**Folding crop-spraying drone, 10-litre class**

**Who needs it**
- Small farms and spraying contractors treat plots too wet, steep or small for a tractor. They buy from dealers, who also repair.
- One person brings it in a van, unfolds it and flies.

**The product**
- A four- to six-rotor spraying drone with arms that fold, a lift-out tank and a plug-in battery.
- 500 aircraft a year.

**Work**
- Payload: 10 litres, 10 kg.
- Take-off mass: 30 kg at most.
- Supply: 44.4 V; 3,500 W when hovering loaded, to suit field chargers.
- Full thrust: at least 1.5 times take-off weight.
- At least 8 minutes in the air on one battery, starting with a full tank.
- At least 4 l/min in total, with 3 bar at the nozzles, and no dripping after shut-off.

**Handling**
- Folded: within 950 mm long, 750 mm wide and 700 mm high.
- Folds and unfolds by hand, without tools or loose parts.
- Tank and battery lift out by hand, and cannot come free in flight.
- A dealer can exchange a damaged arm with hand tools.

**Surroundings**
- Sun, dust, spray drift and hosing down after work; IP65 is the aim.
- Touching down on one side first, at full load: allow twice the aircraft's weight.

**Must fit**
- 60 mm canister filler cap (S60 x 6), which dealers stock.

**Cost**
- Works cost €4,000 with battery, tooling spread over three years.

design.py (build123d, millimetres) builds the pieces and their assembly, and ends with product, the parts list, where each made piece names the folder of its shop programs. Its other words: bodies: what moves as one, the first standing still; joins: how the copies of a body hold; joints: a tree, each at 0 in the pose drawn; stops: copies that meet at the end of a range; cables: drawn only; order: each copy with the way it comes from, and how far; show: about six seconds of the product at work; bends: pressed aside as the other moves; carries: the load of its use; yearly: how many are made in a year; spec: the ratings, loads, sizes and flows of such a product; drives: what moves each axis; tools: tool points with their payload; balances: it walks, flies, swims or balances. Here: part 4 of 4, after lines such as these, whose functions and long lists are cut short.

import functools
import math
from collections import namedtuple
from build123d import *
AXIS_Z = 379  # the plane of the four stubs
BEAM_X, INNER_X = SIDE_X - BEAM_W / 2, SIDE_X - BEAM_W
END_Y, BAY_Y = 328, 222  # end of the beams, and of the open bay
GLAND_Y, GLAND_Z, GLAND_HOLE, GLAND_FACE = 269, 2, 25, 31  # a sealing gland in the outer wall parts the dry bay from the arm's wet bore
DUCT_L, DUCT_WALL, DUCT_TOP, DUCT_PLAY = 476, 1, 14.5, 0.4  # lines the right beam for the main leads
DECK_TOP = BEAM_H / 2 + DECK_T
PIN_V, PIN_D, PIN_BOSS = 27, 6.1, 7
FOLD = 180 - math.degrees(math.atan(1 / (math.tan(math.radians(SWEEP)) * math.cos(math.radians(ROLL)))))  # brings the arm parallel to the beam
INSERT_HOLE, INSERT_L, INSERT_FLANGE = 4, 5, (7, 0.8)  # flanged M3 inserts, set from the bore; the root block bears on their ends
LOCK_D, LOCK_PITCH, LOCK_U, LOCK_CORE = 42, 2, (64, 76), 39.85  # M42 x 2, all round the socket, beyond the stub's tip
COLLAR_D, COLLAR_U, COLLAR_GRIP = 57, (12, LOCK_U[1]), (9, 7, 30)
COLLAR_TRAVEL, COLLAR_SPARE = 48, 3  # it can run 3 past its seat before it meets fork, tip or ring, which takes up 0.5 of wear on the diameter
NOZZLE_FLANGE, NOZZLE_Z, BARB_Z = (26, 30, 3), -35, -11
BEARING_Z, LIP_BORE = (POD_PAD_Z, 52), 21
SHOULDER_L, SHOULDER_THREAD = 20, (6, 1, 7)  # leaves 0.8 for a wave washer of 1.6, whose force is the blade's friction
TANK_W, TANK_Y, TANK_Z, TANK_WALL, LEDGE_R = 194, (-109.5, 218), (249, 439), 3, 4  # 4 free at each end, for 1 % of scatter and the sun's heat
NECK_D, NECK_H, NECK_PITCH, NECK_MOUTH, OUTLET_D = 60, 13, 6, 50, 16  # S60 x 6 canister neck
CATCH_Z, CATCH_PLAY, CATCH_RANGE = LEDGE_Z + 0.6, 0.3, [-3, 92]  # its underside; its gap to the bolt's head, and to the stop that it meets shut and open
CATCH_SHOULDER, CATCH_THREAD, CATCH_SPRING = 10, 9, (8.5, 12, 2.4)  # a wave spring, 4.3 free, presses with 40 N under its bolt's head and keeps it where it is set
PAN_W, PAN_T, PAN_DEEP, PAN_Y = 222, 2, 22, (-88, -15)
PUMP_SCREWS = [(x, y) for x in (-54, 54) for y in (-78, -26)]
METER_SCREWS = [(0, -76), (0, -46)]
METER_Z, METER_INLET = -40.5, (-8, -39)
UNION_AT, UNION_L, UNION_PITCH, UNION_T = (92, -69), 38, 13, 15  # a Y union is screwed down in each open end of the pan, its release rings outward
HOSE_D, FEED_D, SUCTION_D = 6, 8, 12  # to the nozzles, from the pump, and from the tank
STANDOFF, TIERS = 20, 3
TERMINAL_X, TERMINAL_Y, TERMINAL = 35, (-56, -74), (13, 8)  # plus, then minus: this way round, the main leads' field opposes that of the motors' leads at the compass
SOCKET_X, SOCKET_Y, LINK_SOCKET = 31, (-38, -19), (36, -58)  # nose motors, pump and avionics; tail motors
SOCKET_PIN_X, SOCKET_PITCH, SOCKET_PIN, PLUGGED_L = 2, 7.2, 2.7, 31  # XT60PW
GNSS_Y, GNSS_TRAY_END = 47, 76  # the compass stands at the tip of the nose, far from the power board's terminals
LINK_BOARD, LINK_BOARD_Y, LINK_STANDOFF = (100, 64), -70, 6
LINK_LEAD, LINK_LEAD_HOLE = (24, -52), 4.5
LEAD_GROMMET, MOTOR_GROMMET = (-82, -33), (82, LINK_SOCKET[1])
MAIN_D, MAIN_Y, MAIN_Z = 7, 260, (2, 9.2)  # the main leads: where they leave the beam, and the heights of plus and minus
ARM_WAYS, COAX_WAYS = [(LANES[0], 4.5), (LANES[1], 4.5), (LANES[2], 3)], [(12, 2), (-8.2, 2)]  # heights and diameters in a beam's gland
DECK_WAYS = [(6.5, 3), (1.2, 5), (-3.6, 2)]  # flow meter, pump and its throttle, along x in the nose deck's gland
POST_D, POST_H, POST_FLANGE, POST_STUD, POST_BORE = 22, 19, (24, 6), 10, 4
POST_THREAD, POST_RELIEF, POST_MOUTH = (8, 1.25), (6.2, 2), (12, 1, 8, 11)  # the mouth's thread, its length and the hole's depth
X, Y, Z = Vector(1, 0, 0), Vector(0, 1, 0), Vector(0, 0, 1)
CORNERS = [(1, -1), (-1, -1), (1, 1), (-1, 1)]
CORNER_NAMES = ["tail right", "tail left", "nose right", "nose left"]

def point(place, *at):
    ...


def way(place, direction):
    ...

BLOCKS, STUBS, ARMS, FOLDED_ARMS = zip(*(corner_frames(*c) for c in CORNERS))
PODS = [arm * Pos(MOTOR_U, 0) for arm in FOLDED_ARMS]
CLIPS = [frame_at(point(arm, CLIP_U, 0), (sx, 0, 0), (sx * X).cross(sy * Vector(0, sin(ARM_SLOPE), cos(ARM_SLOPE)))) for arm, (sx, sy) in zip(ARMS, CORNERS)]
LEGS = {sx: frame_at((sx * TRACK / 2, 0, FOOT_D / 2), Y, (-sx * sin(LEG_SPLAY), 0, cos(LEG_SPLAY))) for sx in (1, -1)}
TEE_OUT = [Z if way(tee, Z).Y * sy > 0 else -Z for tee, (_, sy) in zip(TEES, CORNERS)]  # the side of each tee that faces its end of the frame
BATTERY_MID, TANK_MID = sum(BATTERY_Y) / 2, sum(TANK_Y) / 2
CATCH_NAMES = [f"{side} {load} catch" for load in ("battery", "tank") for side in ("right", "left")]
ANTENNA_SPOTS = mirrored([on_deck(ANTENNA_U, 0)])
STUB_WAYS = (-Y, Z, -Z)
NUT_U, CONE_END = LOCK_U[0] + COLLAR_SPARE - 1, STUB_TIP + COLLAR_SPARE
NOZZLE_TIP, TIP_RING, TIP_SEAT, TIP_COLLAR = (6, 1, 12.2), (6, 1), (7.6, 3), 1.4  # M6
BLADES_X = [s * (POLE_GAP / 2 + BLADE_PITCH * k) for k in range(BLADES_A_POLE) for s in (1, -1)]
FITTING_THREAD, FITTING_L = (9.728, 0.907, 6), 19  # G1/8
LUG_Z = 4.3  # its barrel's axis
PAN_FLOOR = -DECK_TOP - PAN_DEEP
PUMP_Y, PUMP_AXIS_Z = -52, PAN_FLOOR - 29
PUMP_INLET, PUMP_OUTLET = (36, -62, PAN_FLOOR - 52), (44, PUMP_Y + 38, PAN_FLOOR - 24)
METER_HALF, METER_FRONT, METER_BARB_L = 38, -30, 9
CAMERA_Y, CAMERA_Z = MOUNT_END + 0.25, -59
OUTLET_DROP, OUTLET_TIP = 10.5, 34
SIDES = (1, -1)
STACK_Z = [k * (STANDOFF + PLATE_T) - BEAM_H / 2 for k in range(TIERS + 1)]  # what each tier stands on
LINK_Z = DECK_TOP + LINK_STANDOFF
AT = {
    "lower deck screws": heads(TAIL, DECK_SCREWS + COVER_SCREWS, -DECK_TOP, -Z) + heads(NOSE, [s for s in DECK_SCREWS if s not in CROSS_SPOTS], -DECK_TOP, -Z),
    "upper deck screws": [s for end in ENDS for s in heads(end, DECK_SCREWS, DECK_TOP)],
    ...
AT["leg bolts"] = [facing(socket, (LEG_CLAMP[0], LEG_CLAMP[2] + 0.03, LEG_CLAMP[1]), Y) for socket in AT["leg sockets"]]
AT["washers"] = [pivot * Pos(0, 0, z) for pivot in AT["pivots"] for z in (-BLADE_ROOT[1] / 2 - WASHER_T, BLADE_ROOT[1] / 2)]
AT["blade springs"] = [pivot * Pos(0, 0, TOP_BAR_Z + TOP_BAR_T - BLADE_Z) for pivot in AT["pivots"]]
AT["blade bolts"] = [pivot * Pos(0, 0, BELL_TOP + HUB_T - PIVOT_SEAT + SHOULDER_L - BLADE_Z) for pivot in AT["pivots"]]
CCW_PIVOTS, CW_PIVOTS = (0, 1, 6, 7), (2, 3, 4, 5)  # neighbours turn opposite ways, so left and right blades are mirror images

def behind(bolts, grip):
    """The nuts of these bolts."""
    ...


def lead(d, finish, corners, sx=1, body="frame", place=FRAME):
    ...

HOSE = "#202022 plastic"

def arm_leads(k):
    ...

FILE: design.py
def body_leads():
    link_x, link_y, post_x, post_y = LINK_LEAD[0], -END_Y - LINK_LEAD[1], ANTENNA_SPOTS[0][0], END_Y + ANTENNA_SPOTS[0][1]
    (plus_y, minus_y), lug_z, aux_y, plug_x = (END_Y + y for y in TERMINAL_Y), STACK_Z[1] + TERMINAL[1] + LUG_Z, END_Y + SOCKET_Y[1], SOCKET_X + PLUGGED_L
    (meter_x, pump_x, pulse_x), hole_y, drain_z = (LEAD_GROMMET[0] + x for x, _ in DECK_WAYS), END_Y + LEAD_GROMMET[1], TANK_Z[0] - OUTLET_DROP - AXIS_Z
    lug_x, (low, high), (upper, lower), top = TERMINAL_X + 20, MAIN_Z, (z for z, _ in COAX_WAYS), STACK_Z[3] + 6
    plus = [(link_x, link_y, LINK_Z), (link_x, link_y, low), (62, -MAIN_Y, low), (BEAM_X, -MAIN_Y, low), (BEAM_X, MAIN_Y, low), (90, MAIN_Y, low), (80, MAIN_Y + 4, low), (65, plus_y, lug_z), (lug_x, plus_y, lug_z)]
    minus = [(-link_x, link_y, LINK_Z), (-link_x, link_y, low), (10, -MAIN_Y, low), (46, -MAIN_Y, high), (BEAM_X, -MAIN_Y, high), (BEAM_X, MAIN_Y, high), (90, MAIN_Y, high), (66, minus_y, lug_z), (lug_x, minus_y, lug_z)]
    position = [(post_x, post_y, DECK_TOP + POST_H - 7), (post_x, post_y, upper), (136.5, GLAND_Y, upper), (102, GLAND_Y, upper), (88, GLAND_Y, top), (30, GLAND_Y, top)]
    radio = [(post_x, post_y, POST_STUD - DECK_TOP), (post_x, post_y, lower), (136.5, GLAND_Y, lower), (101, GLAND_Y, lower), (101, 292, lower), (101, 292, 36), (60, 320, top), (25, 320, top)]
    inlet, outlet = Vector(PUMP_INLET) + END_Y * Y, Vector(PUMP_OUTLET) + (END_Y + FITTING_L) * Y
    feed_y, loop_y, gnss_y = END_Y + UNION_AT[1], outlet.Y + 27, END_Y + GNSS_Y
    return [lead(MAIN_D, "red rubber", plus), lead(MAIN_D, "black rubber", minus), *(lead(2, "black rubber", run, sx) for run in (position, radio) for sx in SIDES),
            lead(5, "black rubber", [(-plug_x, aux_y, 0), (pump_x, hole_y + 8, 0), (pump_x, hole_y, -22), (pump_x, hole_y, PUMP_AXIS_Z), (-61.5, 290, PUMP_AXIS_Z)]),
            lead(2, "grey rubber", [(-30, 276, 31), (pulse_x, hole_y, 31), (pulse_x, hole_y, PUMP_AXIS_Z - 6), (-61.5, 290, PUMP_AXIS_Z - 6)]),
            lead(4, "red rubber", [(plug_x, aux_y, 0), (78, aux_y, 0), (78, 336, 25), (25, 336, 25)]),
            lead(3, "black rubber", [(0, 320, 25), (0, 303, 25)]),
            lead(3, "black rubber", [(25, 329, top), (52, 329, top), (52, 298, 30), (30, 298, 30)]),
            lead(3, "black rubber", [(30, 281, top + 2), (44, 281, top + 2), (44, 281, 27), (30, 281, 27)]),
            lead(3, "black rubber", [(-28, gnss_y, top), (-44, gnss_y, top), (-44, 345, 31), (-44, 299, 31), (-30, 299, 31)]),
            lead(3, "black rubber", [(-METER_HALF, 290, METER_Z), (meter_x, hole_y, METER_Z), (meter_x, hole_y, 24), (-30, 290, 24)]),
            lead(3, "black rubber", [(0, END_Y + CAMERA_Y, -20), (0, 385, -20), (0, 385, 8), (54, 370, 20), (54, 338, top), (25, 338, top)]),
            lead(SUCTION_D, HOSE, [(0, TANK_MID + OUTLET_TIP, drain_z), (0, 120, drain_z), (inlet.X, 205, drain_z), (inlet.X, inlet.Y, drain_z - 0.4), tuple(inlet)]),
            lead(FEED_D, HOSE, [tuple(outlet), (outlet.X, loop_y, outlet.Z), (METER_INLET[0], loop_y, METER_INLET[1]), (METER_INLET[0], END_Y + METER_FRONT + METER_BARB_L, METER_INLET[1])]),
            *(lead(FEED_D, HOSE, [(METER_HALF + METER_BARB_L, feed_y, METER_Z), (UNION_AT[0] - UNION_L / 2, feed_y, METER_Z)], sx) for sx in SIDES)]


# ---------------------------------------------------------------- product
def made(name, material, finish, **more):
    return {name: {"folder": name.lower().replace(" ", "_"), "material": material, "finish": finish, **more}}


def bought(name, sold_as, material, finish, grams, **more):
    return {name: {"bought": sold_as, "material": material, "finish": finish, "grams": grams, **more}}


def standard(size, *names, finish="stainless steel"):
    return {name: {"bought": size, "finish": finish} for name in names}


def thread(male, d, pitch, start, end):
    return {"male": male, "d": d, "pitch": pitch, "from": list(start), "to": list(end)}


def standoff(name, length, grams, stud=True):
    threads = [thread(False, 3, 0.5, (0, 0, length), (0, 0, length - min(7, length - 1))), thread(stud, 3, 0.5, (0, 0, 0), (0, 0, -6 if stud else 7))]
    return bought(name, f"brass board pillar M3 x {length}, {'male' if stud else 'female'}-female", "brass", "brass", grams, threads=threads)


def of(name, *numbers):
    return [f"{name}-{n}" for n in numbers]


def share(name, k, count):
    """The copies of a piece that belong to corner k."""
    return of(name, *range(k * count + 1, (k + 1) * count + 1))


def all_of(name, count):
    return share(name, 0, count)


def listed(vector):
    return [round(v, 5) for v in vector]


def put(names, direction=None, travel=None, **more):
    return {"put": [names] if isinstance(names, str) else names, **({"from": listed(direction), "travel": travel} if direction else {}), **more}


def drive_in(names, places, travel):
    """A step for each direction that these screws or nuts come from."""
    steps = {}
    for name, place in zip(names, places):
        steps.setdefault(tuple(round(v, 4) + 0 for v in way(place, Z)), []).append(name)
    return [put(together, Vector(direction), travel) for direction, together in steps.items()]


def group(name, *steps):
    return {"group": name, "steps": list(steps)}


BLADES = [f"CCW blade-{CCW_PIVOTS.index(k) + 1}" if k in CCW_PIVOTS else f"CW blade-{CW_PIVOTS.index(k) + 1}" for k in range(8)]
BLADE_NAMES = [f"{corner} blade {j}" for corner in CORNER_NAMES for j in (1, 2)]
BLADE_RANGE = [-4, 202]  # from the other blade, past straight out at 90, to the hub
COLLAR_TURNS = 360 * COLLAR_TRAVEL / LOCK_PITCH
NYLON, BLACK, ANODISED, PAINTED, RED = "PA6-GF30", "black plastic", "#1d1d1f anodised aluminium", "#202022 paint", "#e01010 plastic"
HINGE_NYLON = "PA66+PA6I-GF50"  # half-aromatic, for the hinge's lugs
MOTOR = "frameless outrunner motor 81 x 20, 100 rpm/V, 44.4 V, 2400 W"
RIVET = "blind rivet 3.2 x 6, dome, aluminium, grip 1.5 to 3.5"
TIP = "screw-in flat-fan spray tip 110-03, M6, 1.2 l/min at 3 bar, with an anti-drip check valve that opens at 0.5 bar"
PACK = "plug-in lithium battery 12S 44.4 V 16 Ah with protection board, thermistor, push-button MOSFET switch, pre-charge and seat sensing"
BLADE_PLUG = "blade connector for a plug-in battery, 10 power blades and a short sense blade, floating head, sealed, 250 A"


def arm_steps(k):
    n, name, pod = k + 1, CORNER_NAMES[k], PODS[k]
    up, out = way(pod, Z), way(pod, X)
    lower, upper = ([f"Bearing outer ring-{j}", f"Bearing inner ring-{j}"] for j in (2 * k + 1, 2 * k + 2))
    washers, bolt, (socket_pin, pod_pin) = share("Blade washer", k, 4), AT["hinge bolts"][k], share("Clocking pin", k, 2)
    return [group(f"{name} bell", put(f"Motor bell-{n}"), put(f"Motor shaft-{n}", up, 55), put(f"Magnet ring-{n}", -up, 50)),
            group(f"{name} motor", put(f"Motor base-{n}"), put(upper, -up, 40), put([f"Bearing spacer-{n}", f"Shaft spacer-{n}"], -up, 35), put(lower, -up, 10), put(f"Stator-{n}", up, 30),
                  put(f"@{name} bell", up, 45), put(f"Circlip-{n}", -up, 6)),
            group(f"{name} lid", put(f"Controller lid-{n}"), put(f"Speed controller-{n}", -up, 10)),
            group(f"{name} pod", put(f"Pod body-{n}"), put(pod_pin, up, 12), put(f"@{name} motor", up, 25), put(share("Motor screw", k, 4), -up, 25), put(f"@{name} lid", up, 25), put(share("Lid screw", k, 4), up, 20)),
            group(f"{name} tip", put([f"Spray tip-{n}", f"Drip valve-{n}"]), put(f"Tip ring-{n}", up, 15)),
            group(f"{name} nozzle", put(f"Nozzle mount-{n}"), put(f"Hose ferrule-{n}", up, 10)),
            group(f"{name} cap", put(f"Lamp cap-{n}"), put(f"Lamp-{n}", out, 12)),
            group(f"{name} arm", put(f"Arm tube-{n}"), put(f"Arm socket-{n}", -out, 90), put(socket_pin, up, 12), put(f"Collar ring-{n}", out, 440), put(f"Lock collar-{n}", out, 440),
                  put(f"@{name} pod", up, 20),
                  put([*share("Pod strap", k, 2), f"Pod clamp-{n}"], -up, 40), put(share("Pod screw", k, 8), -up, 45), put(f"@{name} nozzle", -up, 20),
                  put(share("Nozzle screw", k, 2), -up, 15), put(f"@{name} tip", -up, 16),
                  put(f"@{name} cap", out, 12), put(f"Lamp cap screw-{n}", out, 20), put(f"Hub bar-{n}", up, 10), put(share("Hub screw", k, 4), up, 20),
                  put(washers[::2], up, 10), *(put(blade, up, 40) for blade in BLADES[2 * k:2 * k + 2][::-1 if 2 * k in CCW_PIVOTS else 1]), put(washers[1::2], up, 15), put(f"Hub top bar-{n}", up, 15),
                  put(share("Blade wave washer", k, 2), up, 5), put(share("Blade bolt", k, 2), up, 30)),
            put(f"@{name} arm", way(ARMS[k], -Y), 160), put(f"Hinge bolt-{n}", way(bolt, Z), 65), put(f"Hinge nut-{n}", way(bolt, -Z), 15)]


def landing_steps():
    sides, outward = [(1, 1, "right gear"), (2, -1, "left gear")], AT["tee bolts"][::2]
    outer, inner = ([f"{'Right' if s * out.Z > 0 else 'Left'} tee half-{k + 1}" for k, out in enumerate(TEE_OUT)] for s in SIDES)
    return [put(all_of("Leg socket", 4), -Z, 30), put(all_of("Leg socket screw", 16), -Z, 30),
            *(group(side, put(f"Landing tube-{j}"), *({"put": [f"Foot sleeve-{n}"], "along": f"Landing tube-{j}"} for n in (j, j + 2))) for j, _, side in sides),
            *(put(f"@{side}", way(LEGS[sx], -Z), 40) for _, sx, side in sides),
            *drive_in(all_of("Leg clamp bolt", 4), AT["leg bolts"], 25), *drive_in(all_of("Leg clamp nut", 4), behind(AT["leg bolts"], 0), 12),
            *drive_in(inner, behind(outward, 0), 20), *drive_in(all_of("Crossbar", 2), outward[::2], 20), *drive_in(outer, outward, 20),
            *drive_in(all_of("Tee bolt", 8), AT["tee bolts"], 35), *drive_in(all_of("Tee nut", 8), behind(AT["tee bolts"], 0), 12)]


LOWER, UPPER = len(AT["lower deck screws"]), len(AT["upper deck screws"])
SIDE_BEAMS = ["Right side beam-1", "Left side beam-1"]
ROOT_BLOCKS = ["Right root block-1", "Left root block-1", "Right root block-2", "Left root block-2"]
SOCKET_BLADES = all_of("Socket blade", len(BLADES_X) + 1)
GLANDS = all_of("Tail gland", 2) + all_of("Nose gland", 2)
ORDER = [
    put(["Tail bottom deck-1", "Nose bottom deck-1"]), put("Deck gland-1", Z, 10), put(SIDE_BEAMS, Z, 60), put("Lead duct-1", Y, END_Y + DUCT_L / 2 + 5),
    *drive_in(GLANDS, AT["glands"], 10), *(put(of("Window guard", n, n + 2), -sx * X, 10) for n, sx in enumerate(SIDES, 1)), put(all_of("Cross beam", 2), Z, 60),
    *(put(ROOT_BLOCKS[n::2], sx * X, 20) for n, sx in enumerate(SIDES)),
    put(all_of("Deck screw", LOWER), -Z, 15), *drive_in(all_of("Flange screw", 8), AT["flange screws"], 15), put(all_of("Hose bush", 4), -Z, 15),
    group("tail deck", put("Tail top deck-1"), put(all_of("Short standoff", 4), Z, 12), put(all_of("Standoff nut", 4), -Z, 8)),
    put("@tail deck", Z, 20), put("Nose top deck-1", Z, 20), put(all_of("Deck screw", LOWER + UPPER)[LOWER:], Z, 15), put(all_of("Grommet", 2) + all_of("Split grommet", 2), Z, 10),
    *(group(f"stub {k + 1}", put(f"Stub-{k + 1}"), *(put(name, path=[listed(way(stub, -18 * d)), listed(way(stub, -35 * X))]) for name, d in zip(share("Stub insert", k, 3), STUB_WAYS)))
      for k, stub in enumerate(STUBS)),
    *(put(f"@stub {k + 1}", way(stub, X), 45) for k, stub in enumerate(STUBS)), *drive_in(all_of("Stub screw", 12), AT["ring screws"], 12),
    put("Battery cradle-1", Z, 60), *(put([f"Cradle rivet-{n}", f"Rivet mandrel-{n}"], way(at, Z), 12) for n, at in enumerate(AT["cradle rivets"], 1)),
    *(step for k, (sx, _) in enumerate(CORNERS) for step in (put(f"Clip bracket-{k + 1}", sx * X, 30), put(f"Clip liner-{k + 1}", way(CLIPS[k], Z), 45))),
    *drive_in(all_of("Bracket screw", 16), AT["bracket screws"], 12), put(all_of("Catch post", 4), Z, 15), put(all_of("Catch screw", 8), Z, 30),
    put(all_of("Hose clip", 4), -Z, 12), put(all_of("Hose clip screw", 4), -Z, 15),
    put(all_of("Base standoff", 4), Z, 30), put(all_of("Board screw", 4), -Z, 12),
    group("power board", put("Power board-1"), put(all_of("Power socket", 4) + all_of("Board terminal", 2) + all_of("Board fuse", 2), Z, 12)), put("@power board", Z, 45),
    put(all_of("Ring lug", 2), Z, 25), put(all_of("Terminal screw", 2), Z, 25), put(all_of("Terminal boot", 2), Z, 25),
    put(all_of("Standoff", 4), Z, 20), group("plate", put("Electronics plate-1"), put(of("Base standoff", 5, 6), Z, 10), put(of("Board screw", 11, 12), -Z, 12)), put("@plate", Z, 20),
    put(["Flight controller-1", "Power module-1"], Z, 25), put(share("Standoff", 1, 4), Z, 25), put("Antenna tray-1", Z, 15), put(of("Board screw", *range(5, 11)), Z, 12),
    put(["Positioning module-1", "Receiver-1", "Satellite antenna-1"], Z, 15),
    group("connector board", put("Connector board-1"), put(["Battery socket-1", *SOCKET_BLADES, *of("Power socket", 5, 6), *of("Board fuse", 3, 4)], Z, 10), put("Socket seal-1", Z, 30)),
    put("@connector board", Z, 15), put(share("Board screw", 3, 4), Z, 12),
    group("meter", put("Flow meter-1"), *drive_in(all_of("Feed ferrule", 3), AT["feed ferrules"], 12)),
    group("pump", put("Pump pan-1"), put("Split grommet-3", Z, 10), put("@meter", Z, 30), put(of("Board screw", 17, 18), -Z, 12), put("Pump-1", -Z, 15), put(all_of("Pump screw", 4), Z, 30),
          put("Pump fitting-1", Y, 12), put("Suction ferrule-1", -Z, 18), put(all_of("Hose union", 2), Z, 25), put(all_of("Union screw", 2), Z, 30), put(all_of("Union nut", 2), -Z, 12)),
    put("@pump", -Z, 30), put(all_of("Pan screw", 4), -Z, 35), put("End tray-1", -Y, 30), put("End tray-2", Y, 30), put(all_of("Tray screw", 4), -Z, 35),
    put("Tray seal-1", -Y, 90), put("Tray seal-2", Y, 90),
    put("Camera-1", Y, 25), put(all_of("Camera screw", 2), Y, 18),
    put(all_of("Antenna post", 2), Z, 15), put(all_of("Position antenna", 2), Z, 12), put(all_of("Whip antenna", 2), -Z, 15),
    *landing_steps(), *(step for k in range(4) for step in arm_steps(k)),
    *(put([f"Power plug-{n}" for n, at in enumerate(AT["sockets"], 1) if sx * way(at, X).X > 0], sx * X, 12) for sx in SIDES),  # the covers close only when all is plugged in
    group("tail cover", put("Tail canopy-1"), put("End blank-1", Y, 15)), group("nose cover", put("Nose hood-1"), put("End blank-2", -Y, 15)),
    put(all_of("Cover gasket", 2), Z, 10), put("@tail cover", Z, 90), put("@nose cover", Z, 110), put(all_of("Cover screw", 4), Z, 55), put(all_of("Post screw", 4), -Z, 75),
    group("tank", put("Tank-1"), put("Tank outlet-1", -Z, 20), put("Suction ferrule-2", Y, 15), *drive_in(all_of("Tank foot", 4), AT["tank feet"], 10), put(["Filler neck-1", "Tank handle-1"], Z, 30), put("Tank cap-1", Z, 15)),
    put("@tank", Z, 260),
    put(["Battery case-1", "Battery lid-1", *all_of("Battery pole", 2)], Z, 260),
    put(all_of("Bay catch", 4), Z, 20), put(all_of("Catch spring", 4), Z, 10), put(all_of("Catch bolt", 4), Z, 25),
]


def pose(fold=None, collar=None, blade=None, rotor=None):
    move = {f"{c} {joint}": value for c in CORNER_NAMES for joint, value in (("fold", fold), ("collar", collar), ("rotor", rotor)) if value is not None}
    return move | {name: blade for name in BLADE_NAMES if blade is not None}


JOINTS, STOPS, BODIES = [], [], {"frame": []}
for k, corner in enumerate(CORNER_NAMES):
    n, arm, up, unlocked = k + 1, f"{corner} arm", way(PODS[k], Z), {f"{corner} collar": COLLAR_TURNS}
    BODIES[arm] = [name for piece, count in (("Arm tube", 1), ("Arm socket", 1), ("Collar ring", 1), ("Clocking pin", 2), ("Pod body", 1), ("Pod strap", 2), ("Pod clamp", 1), ("Pod screw", 8), ("Speed controller", 1), ("Controller lid", 1),
                                             ("Lid screw", 4), ("Lamp cap", 1), ("Lamp", 1), ("Lamp cap screw", 1), ("Nozzle mount", 1), ("Nozzle screw", 2), ("Tip ring", 1), ("Spray tip", 1),
                                             ("Drip valve", 1), ("Hose ferrule", 1), ("Motor base", 1), ("Motor screw", 4), ("Stator", 1), ("Bearing outer ring", 2), ("Bearing spacer", 1)) for name in share(piece, k, count)]
    BODIES[f"{corner} collar"] = [f"Lock collar-{n}"]
    BODIES[f"{corner} rotor"] = [name for piece, count in (("Motor shaft", 1), ("Bearing inner ring", 2), ("Shaft spacer", 1), ("Circlip", 1), ("Motor bell", 1), ("Magnet ring", 1), ("Hub bar", 1), ("Hub screw", 4),
                                                           ("Hub top bar", 1), ("Blade washer", 4), ("Blade wave washer", 2), ("Blade bolt", 2)) for name in share(piece, k, count)]
    JOINTS += [{"name": f"{corner} fold", "type": "hinge", "on": "frame", "moves": arm, "at": listed(point(STUBS[k], 0, PIN_V)), "axis": listed(way(STUBS[k], -Z)), "range": [0, FOLD],
                "after": unlocked, "holds_by": [f"Clip liner-{n}", f"Arm tube-{n}"]},  # folded; open, the collar holds it
               {"name": f"{corner} collar", "type": "screw", "on": arm, "moves": f"{corner} collar", "at": listed(point(ARMS[k], LOCK_U[0], 0)), "axis": listed(way(ARMS[k], X)), "pitch": LOCK_PITCH,
                "range": [0, COLLAR_TURNS], "comes_out": True},  # the thread lets go after five turns, and the collar then slides
               # A rotor is spun only with its arm open and locked: folded, its blades would strike the body.
               {"name": f"{corner} rotor", "type": "hinge", "on": arm, "moves": f"{corner} rotor", "at": listed(point(PODS[k], 0, 0, BEARING_Z[1])), "axis": listed(up if 2 * k in CCW_PIVOTS else -up)}]
    STOPS += [{"joint": f"{corner} fold", "at": FOLD, "between": [f"Arm socket-{n}", f"Stub-{n}"]}, {"joint": f"{corner} fold", "at": 0, "between": [f"Arm tube-{n}", f"Clip liner-{n}"]},
              {"joint": f"{corner} collar", "at": 0, "between": [f"Lock collar-{n}", f"Arm socket-{n}"]}]
    for j, s in zip((2 * k, 2 * k + 1), SIDES):
        BODIES[BLADE_NAMES[j]] = [BLADES[j]]
        STOPS.append({"joint": BLADE_NAMES[j], "at": BLADE_RANGE[1], "between": [BLADES[j], f"Hub bar-{n}"]})
        JOINTS.append({"name": BLADE_NAMES[j], "type": "hinge", "on": f"{corner} rotor", "moves": BLADE_NAMES[j], "at": listed(AT["pivots"][j].position), "axis": listed(-s * up),
                       "range": BLADE_RANGE, "after": unlocked | {f"{corner} fold": FOLD}, "holds_by": [f"Blade washer-{2 * j + 2}", BLADES[j]]})
for n, (name, catch) in enumerate(zip(CATCH_NAMES, AT["catches"]), 1):
    BODIES[name] = [f"Bay catch-{n}"]
    JOINTS.append({"name": name, "type": "hinge", "on": "frame", "moves": name, "at": listed(catch.position), "axis": listed(Z), "range": CATCH_RANGE, "holds_by": [f"Catch spring-{n}", f"Bay catch-{n}"]})
    STOPS += [{"joint": name, "at": end, "between": [f"Bay catch-{n}", f"Catch post-{n}"]} for end in CATCH_RANGE]

# Every machine screw gets medium threadlocker; the pods' clamp screws take 0.6 N m, and a hinge's locknut is only nipped up.
# The battery comes closed from its maker, the avionics stick on foam pads and the plugs hold by their sprung contacts
# A bearing's outer ring is a transition fit with retaining compound, between shoulders, and an insert is melted in
JOINS = [*([name, "Battery lid-1", "glue"] for name in ["Battery case-1", *all_of("Battery pole", 2)]), ["Tank outlet-1", "Tank-1", "weld"], ["Filler neck-1", "Tank-1", "weld"],
         ["Battery socket-1", "Connector board-1", "solder"], ["End blank-1", "Tail canopy-1", "glue"], ["End blank-2", "Nose hood-1", "glue"],
         ["Flight controller-1", "Electronics plate-1", "glue"], ["Power module-1", "Electronics plate-1", "glue"], ["Positioning module-1", "Antenna tray-1", "glue"],
         ["Receiver-1", "Antenna tray-1", "glue"], ["Satellite antenna-1", "Antenna tray-1", "glue"],
         *([name, "Power board-1", "solder"] for name in all_of("Power socket", 4) + all_of("Board terminal", 2) + all_of("Board fuse", 2)),
         *([name, "Connector board-1", "solder"] for name in of("Power socket", 5, 6) + of("Board fuse", 3, 4)),
         *([f"Power plug-{n}", f"Power socket-{n}", "press"] for n in range(1, 7)), *([name, "Tank-1", "weld"] for name in ["Tank handle-1", *all_of("Tank foot", 4)]),
         ["Cover gasket-1", "Tail top deck-1", "glue"], ["Cover gasket-2", "Nose top deck-1", "glue"], ["Socket seal-1", "Connector board-1", "glue"],
         *([load, beam, "rests"] for load in ("Battery case-1", "Tank-1") for beam in SIDE_BEAMS),
         ["Lead duct-1", SIDE_BEAMS[0], "glue"], ["Deck gland-1", "Nose bottom deck-1", "snap"], *([name, SIDE_BEAMS[k % 2], "snap"] for k, name in enumerate(GLANDS + all_of("Window guard", 4))),
         *([f"Tray seal-{n}", f"End tray-{n}", "glue"] for n in (1, 2)), *([f"Terminal boot-{n}", f"Board terminal-{n}", "clamp"] for n in (1, 2)),
         *([name, "Flow meter-1", "crimp"] for name in all_of("Feed ferrule", 3)), ["Suction ferrule-1", "Pump-1", "crimp"], ["Suction ferrule-2", "Tank outlet-1", "crimp"],
         *([name, "Tail top deck-1", "snap"] for name in all_of("Grommet", 2) + all_of("Split grommet", 2)), ["Split grommet-3", "Pump pan-1", "snap"]]
for n in range(1, 5):
    tube, side = f"Arm tube-{n}", f"Landing tube-{2 - n % 2}"
    JOINS += [[f"Arm socket-{n}", tube, "glue"], [f"Clocking pin-{2 * n - 1}", f"Arm socket-{n}", "glue"], [f"Clocking pin-{2 * n}", f"Pod body-{n}", "press"], [f"Collar ring-{n}", f"Arm socket-{n}", "press"],
              [f"Tip ring-{n}", f"Spray tip-{n}", "press"], [f"Drip valve-{n}", f"Spray tip-{n}", "press"], [f"Hose ferrule-{n}", f"Nozzle mount-{n}", "crimp"],
              [f"Hose bush-{n}", ROOT_BLOCKS[n - 1], "press"], [f"Clip liner-{n}", f"Clip bracket-{n}", "glue"], [f"Foot sleeve-{n}", side, "press"], [f"Leg socket-{n}", side, "clamp"],
              [f"Cradle rivet-{n}", "Battery cradle-1", "stake"], [f"Cradle rivet-{n}", SIDE_BEAMS[n > 2], "stake"], [f"Rivet mandrel-{n}", f"Cradle rivet-{n}", "crimp"],
              *([name, tube, "clamp"] for name in [f"Pod clamp-{n}", *share("Pod strap", n - 1, 2)]), *([name, f"Stub-{n}", "press"] for name in share("Stub insert", n - 1, 3)),
              [f"Speed controller-{n}", f"Controller lid-{n}", "glue"], [f"Lamp-{n}", f"Lamp cap-{n}", "glue"],
              [f"Stator-{n}", f"Motor base-{n}", "glue"], [f"Magnet ring-{n}", f"Motor bell-{n}", "glue"], [f"Motor shaft-{n}", f"Motor bell-{n}", "press"], [f"Circlip-{n}", f"Motor shaft-{n}", "snap"],
              *([name, f"Motor base-{n}", "press"] for name in share("Bearing outer ring", n - 1, 2)), *([name, f"Motor shaft-{n}", "press"] for name in share("Bearing inner ring", n - 1, 2))]

# The liquid runs from the tank through its outlet, and after pump, meter and hoses from each barb through the anti-drip valve to its tip.
FLOWS = [{"of": "water", "bar": 0.02, "in": [0, TANK_MID, sum(TANK_Z) / 2], "out": [0, TANK_MID + OUTLET_TIP - 2, TANK_Z[0] - OUTLET_DROP], "bore": 6},
         *({"of": "water", "bar": 3, "in": listed(point(pod, 0, 0, BARB_Z - 1)), "out": listed(point(pod, 0, 0, NOZZLE_Z + 0.5)), "bore": 1.2} for pod in PODS)]

product = {
    "name": "Cross-folding spraying quadcopter, 10 litres",
    "yearly": 500,
    "pieces": {
        **made("Right side beam", "aluminium 6063-T6", ANODISED), **made("Left side beam", "aluminium 6063-T6", ANODISED), **made("Cross beam", "aluminium 6063-T6", ANODISED),
        **made("Tail bottom deck", "aluminium 6061-T6", ANODISED), **made("Nose bottom deck", "aluminium 6061-T6", ANODISED),
        **made("Tail top deck", "aluminium 6061-T6", ANODISED), **made("Nose top deck", "aluminium 6061-T6", ANODISED),
        **made("Right root block", "aluminium 6061-T6", ANODISED), **made("Left root block", "aluminium 6061-T6", ANODISED),
        **made("Battery cradle", "aluminium 5052-H32", ANODISED), **made("Pump pan", "aluminium 5052-H32", ANODISED), **made("Lead duct", "PVC", BLACK),
        **made("Bay catch", NYLON, BLACK), **made("Catch post", "aluminium 6063-T6", ANODISED),
        **made("Stub", HINGE_NYLON, BLACK), **made("Arm socket", HINGE_NYLON, BLACK, threads=[thread(True, LOCK_D, LOCK_PITCH, (LOCK_U[0], 0, 0), (LOCK_U[1], 0, 0))]),
        **made("Lock collar", NYLON, BLACK, threads=[thread(False, LOCK_D, LOCK_PITCH, (NUT_U, 0, 0), (COLLAR_U[1], 0, 0))]),
        **made("Cover gasket", "rubber EPDM", "black rubber"), **made("Socket seal", "foam", "black rubber"),
        **made("Clip bracket", NYLON, BLACK), **made("Clip liner", "rubber EPDM", "black rubber"),
        **made("Leg socket", NYLON, BLACK), **made("Right tee half", NYLON, BLACK), **made("Left tee half", NYLON, BLACK),
        **made("Landing tube", "aluminium 6061-T6", ANODISED), **made("Crossbar", "aluminium 6061-T6", ANODISED),
        **made("End tray", NYLON, BLACK), **made("Tail canopy", "ASA", RED), **made("Nose hood", "ASA", RED), **made("End blank", "ASA", BLACK),
        **made("Antenna post", "aluminium 6061-T6", ANODISED, threads=[thread(True, *POST_THREAD, (0, 0, -POST_RELIEF[1]), (0, 0, -POST_STUD)),
                                                                       thread(False, *POST_MOUTH[:2], (0, 0, POST_H), (0, 0, POST_H - POST_MOUTH[2]))]),
        **made("Power board", "FR4", "green"), **made("Connector board", "FR4", "green"),
        **made("Electronics plate", "phenolic laminate", "dark grey plastic"), **made("Antenna tray", "phenolic laminate", "dark grey plastic"),
        **made("Tank", "HDPE", "#e8e8e4 plastic"),
        **made("Pod body", "aluminium A380", PAINTED), **made("Pod strap", "aluminium A380", PAINTED), **made("Pod clamp", "aluminium A380", PAINTED),
        **made("Controller lid", "aluminium 6063-T6", ANODISED), **made("Lamp cap", NYLON, BLACK),
        **made("Nozzle mount", "acetal (POM)", BLACK),
        **made("Motor base", "aluminium A380", PAINTED), **made("Motor bell", "aluminium A380", PAINTED), **made("Motor shaft", "stainless steel 303", "stainless steel"),
        **made("Bearing spacer", "aluminium 6061-T6", "aluminium"), **made("Shaft spacer", "aluminium 6061-T6", "aluminium"),
        **made("Hub bar", "aluminium 7075-T6", ANODISED), **made("Hub top bar", "aluminium 6061-T6", ANODISED),
        **standard("ISO4762 M3x6", "Board screw"), **standard("ISO4762 M3x10", "Nozzle screw", finish="blackened steel"),
        **standard("ORING 39x2", "Collar ring", finish="black rubber"), **standard("ORING 6x1", "Tip ring", finish="black rubber"),  # both of FKM
        **standard("DIN137 M8", "Blade wave washer"), **standard("ISO2338 3x8", "Clocking pin"),
        **bought("Stub insert", "flanged heat-set insert M3 x 5, flange 7", "brass", "brass", 0.45, threads=[thread(False, 3, 0.5, (0, 0, 0), (0, 0, -INSERT_L - INSERT_FLANGE[1]))]),
        **bought("Cradle rivet", RIVET, "aluminium AlMg3.5", "aluminium", 0.16, set=True), **bought("Rivet mandrel", RIVET, "mild steel", "zinc steel", 0.18, set=True),
        **standard("ISO4762 M3x8", "Deck screw", "Flange screw", "Stub screw", "Leg socket screw"), **standard("ISO4762 M3x25", "Union screw"),
        **standard("ISO4762 M3x8", "Lid screw", "Lamp cap screw", "Bracket screw", "Hose clip screw", finish="blackened steel"),
        **standard("ISO4762 M3x10", "Cover screw", "Pan screw"), **standard("ISO4762 M3x12", "Pod screw", "Catch screw", finish="blackened steel"), **standard("ISO4762 M3x14", "Hub screw", finish="blackened steel"),
        **standard("ISO4762 M3x30", "Tee bolt"), **standard("ISO10511 M3", "Tee nut", "Standoff nut", "Union nut"), **standard("ISO4762 M4x12", "Motor screw"), **standard("ISO7380 M4x8", "Pump screw"),
        **standard("ISO4762 M4x20", "Leg clamp bolt", finish="blackened steel"), **standard("ISO10511 M4", "Leg clamp nut", finish="blackened steel"), **standard("ISO4762 M6x8", "Terminal screw"),
        **standard("ISO7380 M6x60", "Hinge bolt", finish="blackened steel"), **standard("ISO10511 M6", "Hinge nut", finish="blackened steel"),
        **standard("TAPPING 2.9x13", "Post screw", "Tray screw", "Camera screw"),
        **standard("BEARING 6901", "Bearing outer ring", "Bearing inner ring"),
        **standoff("Base standoff", STANDOFF, 3.8, stud=False), **standoff("Standoff", STANDOFF, 4.4), **standoff("Short standoff", LINK_STANDOFF, 1.4),
        **bought("Circlip", "shaft circlip DIN 471 12 x 1, groove 11.5 x 1.1", "spring steel", "blackened spring steel", 0.5),
        **bought("Grommet", "rubber grommet for a 12 mm hole, 12 x 8, 2 mm panel", "rubber", "black rubber", 0.95, flexible=True),
        **bought("Split grommet", "split rubber grommet for a 20 mm hole, 20 x 10, 2 mm panel", "rubber", "black rubber", 2.3, flexible=True),
        **bought("Tail gland", "split EPDM sealing grommet for a 25 mm hole, 2 mm panel, leads 2 x 4.5 and 3, IP65", "rubber", "black rubber", 3.9, flexible=True),
        **bought("Nose gland", "split EPDM sealing grommet for a 25 mm hole, 2 mm panel, leads 2 x 4.5, 3 and 2 x 2, IP65", "rubber", "black rubber", 3.8, flexible=True),
        **bought("Deck gland", "split EPDM sealing grommet for a 20 mm hole, 2 mm panel, leads 5, 3 and 2, IP65", "rubber", "black rubber", 2.6, flexible=True),
        **bought("Window guard", "EPDM edge trim for 2 mm sheet, 166 long", "rubber", "black rubber", 2.2, flexible=True),
        **bought("Hose bush", "flanged EPDM bush for a 14 mm hole, bore 12.6, 11 long", "rubber", "black rubber", 0.53, flexible=True),
        **bought("Tray seal", "self-adhesive closed-cell EPDM foam tape 6 x 1, 375 long", "foam", "black rubber", 0.4),
        **bought("Terminal boot", "push-on silicone boot for an M6 terminal and its lug", "silicone", "black rubber", 2.2, flexible=True),
        **bought("Hose union", "push-in Y union, 8 mm to 2 x 6 mm hose, with mounting hole, 10 bar", "acetal (POM)", BLACK, 9),
        **bought("Pump fitting", "push-in fitting G1/8, 8 mm hose, straight, 10 bar", "acetal (POM)", BLACK, 4, threads=[thread(True, *FITTING_THREAD[:2], (0, 0, 0), (0, 0, -FITTING_THREAD[2]))]),
        **bought("Hose clip", "nylon P-clip 6 mm, 9 wide, M3", "PA6", BLACK, 0.5),
        **bought("Feed ferrule", "crimp ferrule for 8 x 5.5 hose", "stainless steel 304", "stainless steel", 0.8, set=True),
        **bought("Suction ferrule", "crimp ferrule for 12 x 8 hose", "stainless steel 304", "stainless steel", 1.9, set=True),
        **bought("Hose ferrule", "crimp ferrule for 6 x 4 hose", "stainless steel 304", "stainless steel", 0.5, set=True),
        **bought("Arm tube", "carbon-fibre tube 35 x 32, 445 long, slotted and drilled by its maker", "carbon fibre", "#3c3c3e plastic", 108),
        **bought("Foot sleeve", "EVA foam tube 35 x 20, 170 long", "foam", "black rubber", 15),
        **bought("Stator", MOTOR, "copper", "copper", 330), **bought("Magnet ring", MOTOR, "steel", PAINTED, 125),
        **bought("Speed controller", "potted field-oriented speed controller, 12S 44.4 V 80 A", "epoxy", "dark grey plastic", 55),
        **bought("Lamp", "LED navigation lamp 12 V 1 W", "PC", "#4a4a4c plastic", 3),
        **bought("Spray tip", TIP, "acetal (POM)", BLACK, 0.7,
                 threads=[thread(True, *NOZZLE_TIP[:2], (0, 0, NOZZLE_Z + TIP_SEAT[1]), (0, 0, NOZZLE_Z + NOZZLE_TIP[2]))]),
        **bought("Drip valve", TIP, "stainless steel 316", "stainless steel", 0.3),
        **bought("CCW blade", "folding propeller blade 30 x 9 inch, CCW", "carbon-filled nylon", "#2a2a2c plastic", 72),
        **bought("CW blade", "folding propeller blade 30 x 9 inch, CW", "carbon-filled nylon", "#2a2a2c plastic", 72),
        **bought("Blade bolt", "low-head shoulder screw 8 x 20, M6 x 7, class 12.9", "steel", "blackened steel", 12,
                 threads=[thread(True, *SHOULDER_THREAD[:2], (0, 0, -SHOULDER_L), (0, 0, -SHOULDER_L - SHOULDER_THREAD[2]))]),
        **bought("Catch bolt", "low-head shoulder screw 8 x 10, M6 x 9", "stainless steel 304", "stainless steel", 8.5,
                 threads=[thread(True, *SHOULDER_THREAD[:2], (0, 0, -CATCH_SHOULDER), (0, 0, -CATCH_SHOULDER - CATCH_THREAD))]),
        **bought("Catch spring", "crest-to-crest wave spring 12 x 8.5, free length 4.3, 20 N/mm, 40 N at 2.4", "stainless spring steel 301", "stainless steel", 0.3),
        **bought("Blade washer", "nylon thrust washer 8.2 x 20 x 0.8", "PA6", BLACK, 0.3),
        **bought("Battery case", PACK, "PC-ABS", "#3a3a3c plastic", 4250), **bought("Battery lid", PACK, "PC-ABS", "#8e8e90 plastic", 300), **bought("Battery pole", PACK, "brass", "brass", 20),
        **bought("Battery socket", BLADE_PLUG, "PA6", BLACK, 20), **bought("Socket blade", BLADE_PLUG, "brass", "brass", 1.9),
        **bought("Power socket", "XT60PW board socket, 60 A", "PA6", "yellow plastic", 4), **bought("Power plug", "XT60 cable plug, 60 A", "PA6", "yellow plastic", 4),
        **bought("Board fuse", "surface-mounted fuse 80 A, 75 V DC, opens within 0.5 s at 500 A", "epoxy", "white plastic", 1.5),
        **bought("Board terminal", "M6 board terminal, 13 x 13, 16 pins, 250 A", "brass", "brass", 10, threads=[thread(False, 6, 1, (0, 0, TERMINAL[1]), (0, 0, 0.6))]),
        **bought("Ring lug", "tubular cable lug 10 mm2, M6", "copper", "tin", 5),
        **bought("Flight controller", "flight controller with gyros and barometer, 5 V 5 W", "aluminium", "dark grey paint", 87),
        **bought("Power module", "power module 44.4 V to 5 V 3 A", "aluminium", "dark grey paint", 41), **bought("Positioning module", "RTK positioning module 5 V 2 W", "aluminium", "aluminium", 60),
        **bought("Receiver", "radio and video receiver 2.4 GHz, 5 V 3 W", "aluminium", "dark grey paint", 45), **bought("Satellite antenna", "satellite receiver with compass, 5 V", "ABS", BLACK, 45),
        **bought("Position antenna", "helical RTK antenna 18 x 32, M12 x 1", "ABS", BLACK, 12, threads=[thread(True, 12, 1, (0, 0, 0), (0, 0, -7))]),
        **bought("Whip antenna", "whip antenna 2.4 GHz, M8 stud", "TPE", "black rubber", 9, threads=[thread(True, *POST_THREAD, (0, 0, 0), (0, 0, POST_STUD))]),
        **bought("Camera", "pilot's camera with two lamps, 5 V 3 W", "ABS", BLACK, 40),
        **bought("Pump", "brushless diaphragm pump with driver, 44.4 V 150 W, 5 l/min, 3.5 bar, with a bypass valve at 4 bar", "PP", BLACK, 390,
                 threads=[*(thread(False, 4, 0.7, (x, y, PAN_FLOOR), (x, y, PAN_FLOOR - 8)) for x, y in PUMP_SCREWS),
                          thread(False, *FITTING_THREAD[:2], PUMP_OUTLET, Vector(PUMP_OUTLET) - (FITTING_THREAD[2] + 2) * Y)]),
        **bought("Flow meter", "turbine flow meter with a barbed inlet and two barbed outlets, 5 V", "acetal (POM)", "white plastic", 55,
                 threads=[thread(False, 3, 0.5, (x, y, PAN_FLOOR + PAN_T), (x, y, PAN_FLOOR + PAN_T + 6)) for x, y in METER_SCREWS]),
        **bought("Tank outlet", "weld-on tank outlet with strainer and self-sealing coupling, 12 mm hose", "HDPE", BLACK, 14),
        **bought("Tank handle", "weld-on bridge handle 132 x 45", "HDPE", "#e8e8e4 plastic", 46), **bought("Tank foot", "spin-weld foot 14 x 37", "HDPE", "#e8e8e4 plastic", 7),
        **bought("Filler neck", "spin-weld filler neck S60 x 6", "HDPE", "#e8e8e4 plastic", 17, threads=[thread(True, NECK_D, NECK_PITCH, (0, 0, NECK_H), (0, 0, 2))]),
        **bought("Tank cap", "vented screw cap S60 x 6 with FKM liner", "PP", BLACK, 14, threads=[thread(False, NECK_D, NECK_PITCH, (0, 0, 3), (0, 0, NECK_H))]),
    },
    "bodies": BODIES,
    "joints": JOINTS,
    "stops": STOPS,
    "joins": JOINS,
    "bends": [[f"{soft}-{n}", f"{hard}-{n}"] for soft, hard in (("Clip liner", "Arm tube"), ("Collar ring", "Lock collar")) for n in range(1, 5)],
    # 100 rpm/V gives 0.095 N m an ampere: 2.5 N m at 26 A, 5 N m at 53 A, and 4440 rpm at 44.4 V.
    "drives": [{"joint": f"{corner} rotor", "by": [f"Stator-{k + 1}", f"Magnet ring-{k + 1}"], "rated": 2.5, "peak": 5, "speed": 26600} for k, corner in enumerate(CORNER_NAMES)],
    "tools": [{"on": "Tank-1", "at": [0, TANK_MID, sum(TANK_Z) / 2], "payload_kg": 10}],
    "carries": [{"on": ["Tank-1"], "newtons": 100}],
    "balances": True,
    "cables": [*body_leads(), *(cable for k in range(4) for cable in arm_leads(k))],
    "order": ORDER,
    "show": [{"move": pose(collar=COLLAR_TURNS), "seconds": 0.8}, {"move": pose(fold=FOLD), "seconds": 2}, {"move": pose(collar=0), "seconds": 0.8},
             {"move": pose(blade=90), "seconds": 0.8}, {"move": pose(rotor=2160), "seconds": 2.4, "steady": True}],
    "spec": {"grams": 17000, "size": [657, None, 600], "volts": 44.4, "watts": 3500, "flows": FLOWS},  # grams: an estimate, 27 kg at take-off less the liquid
}
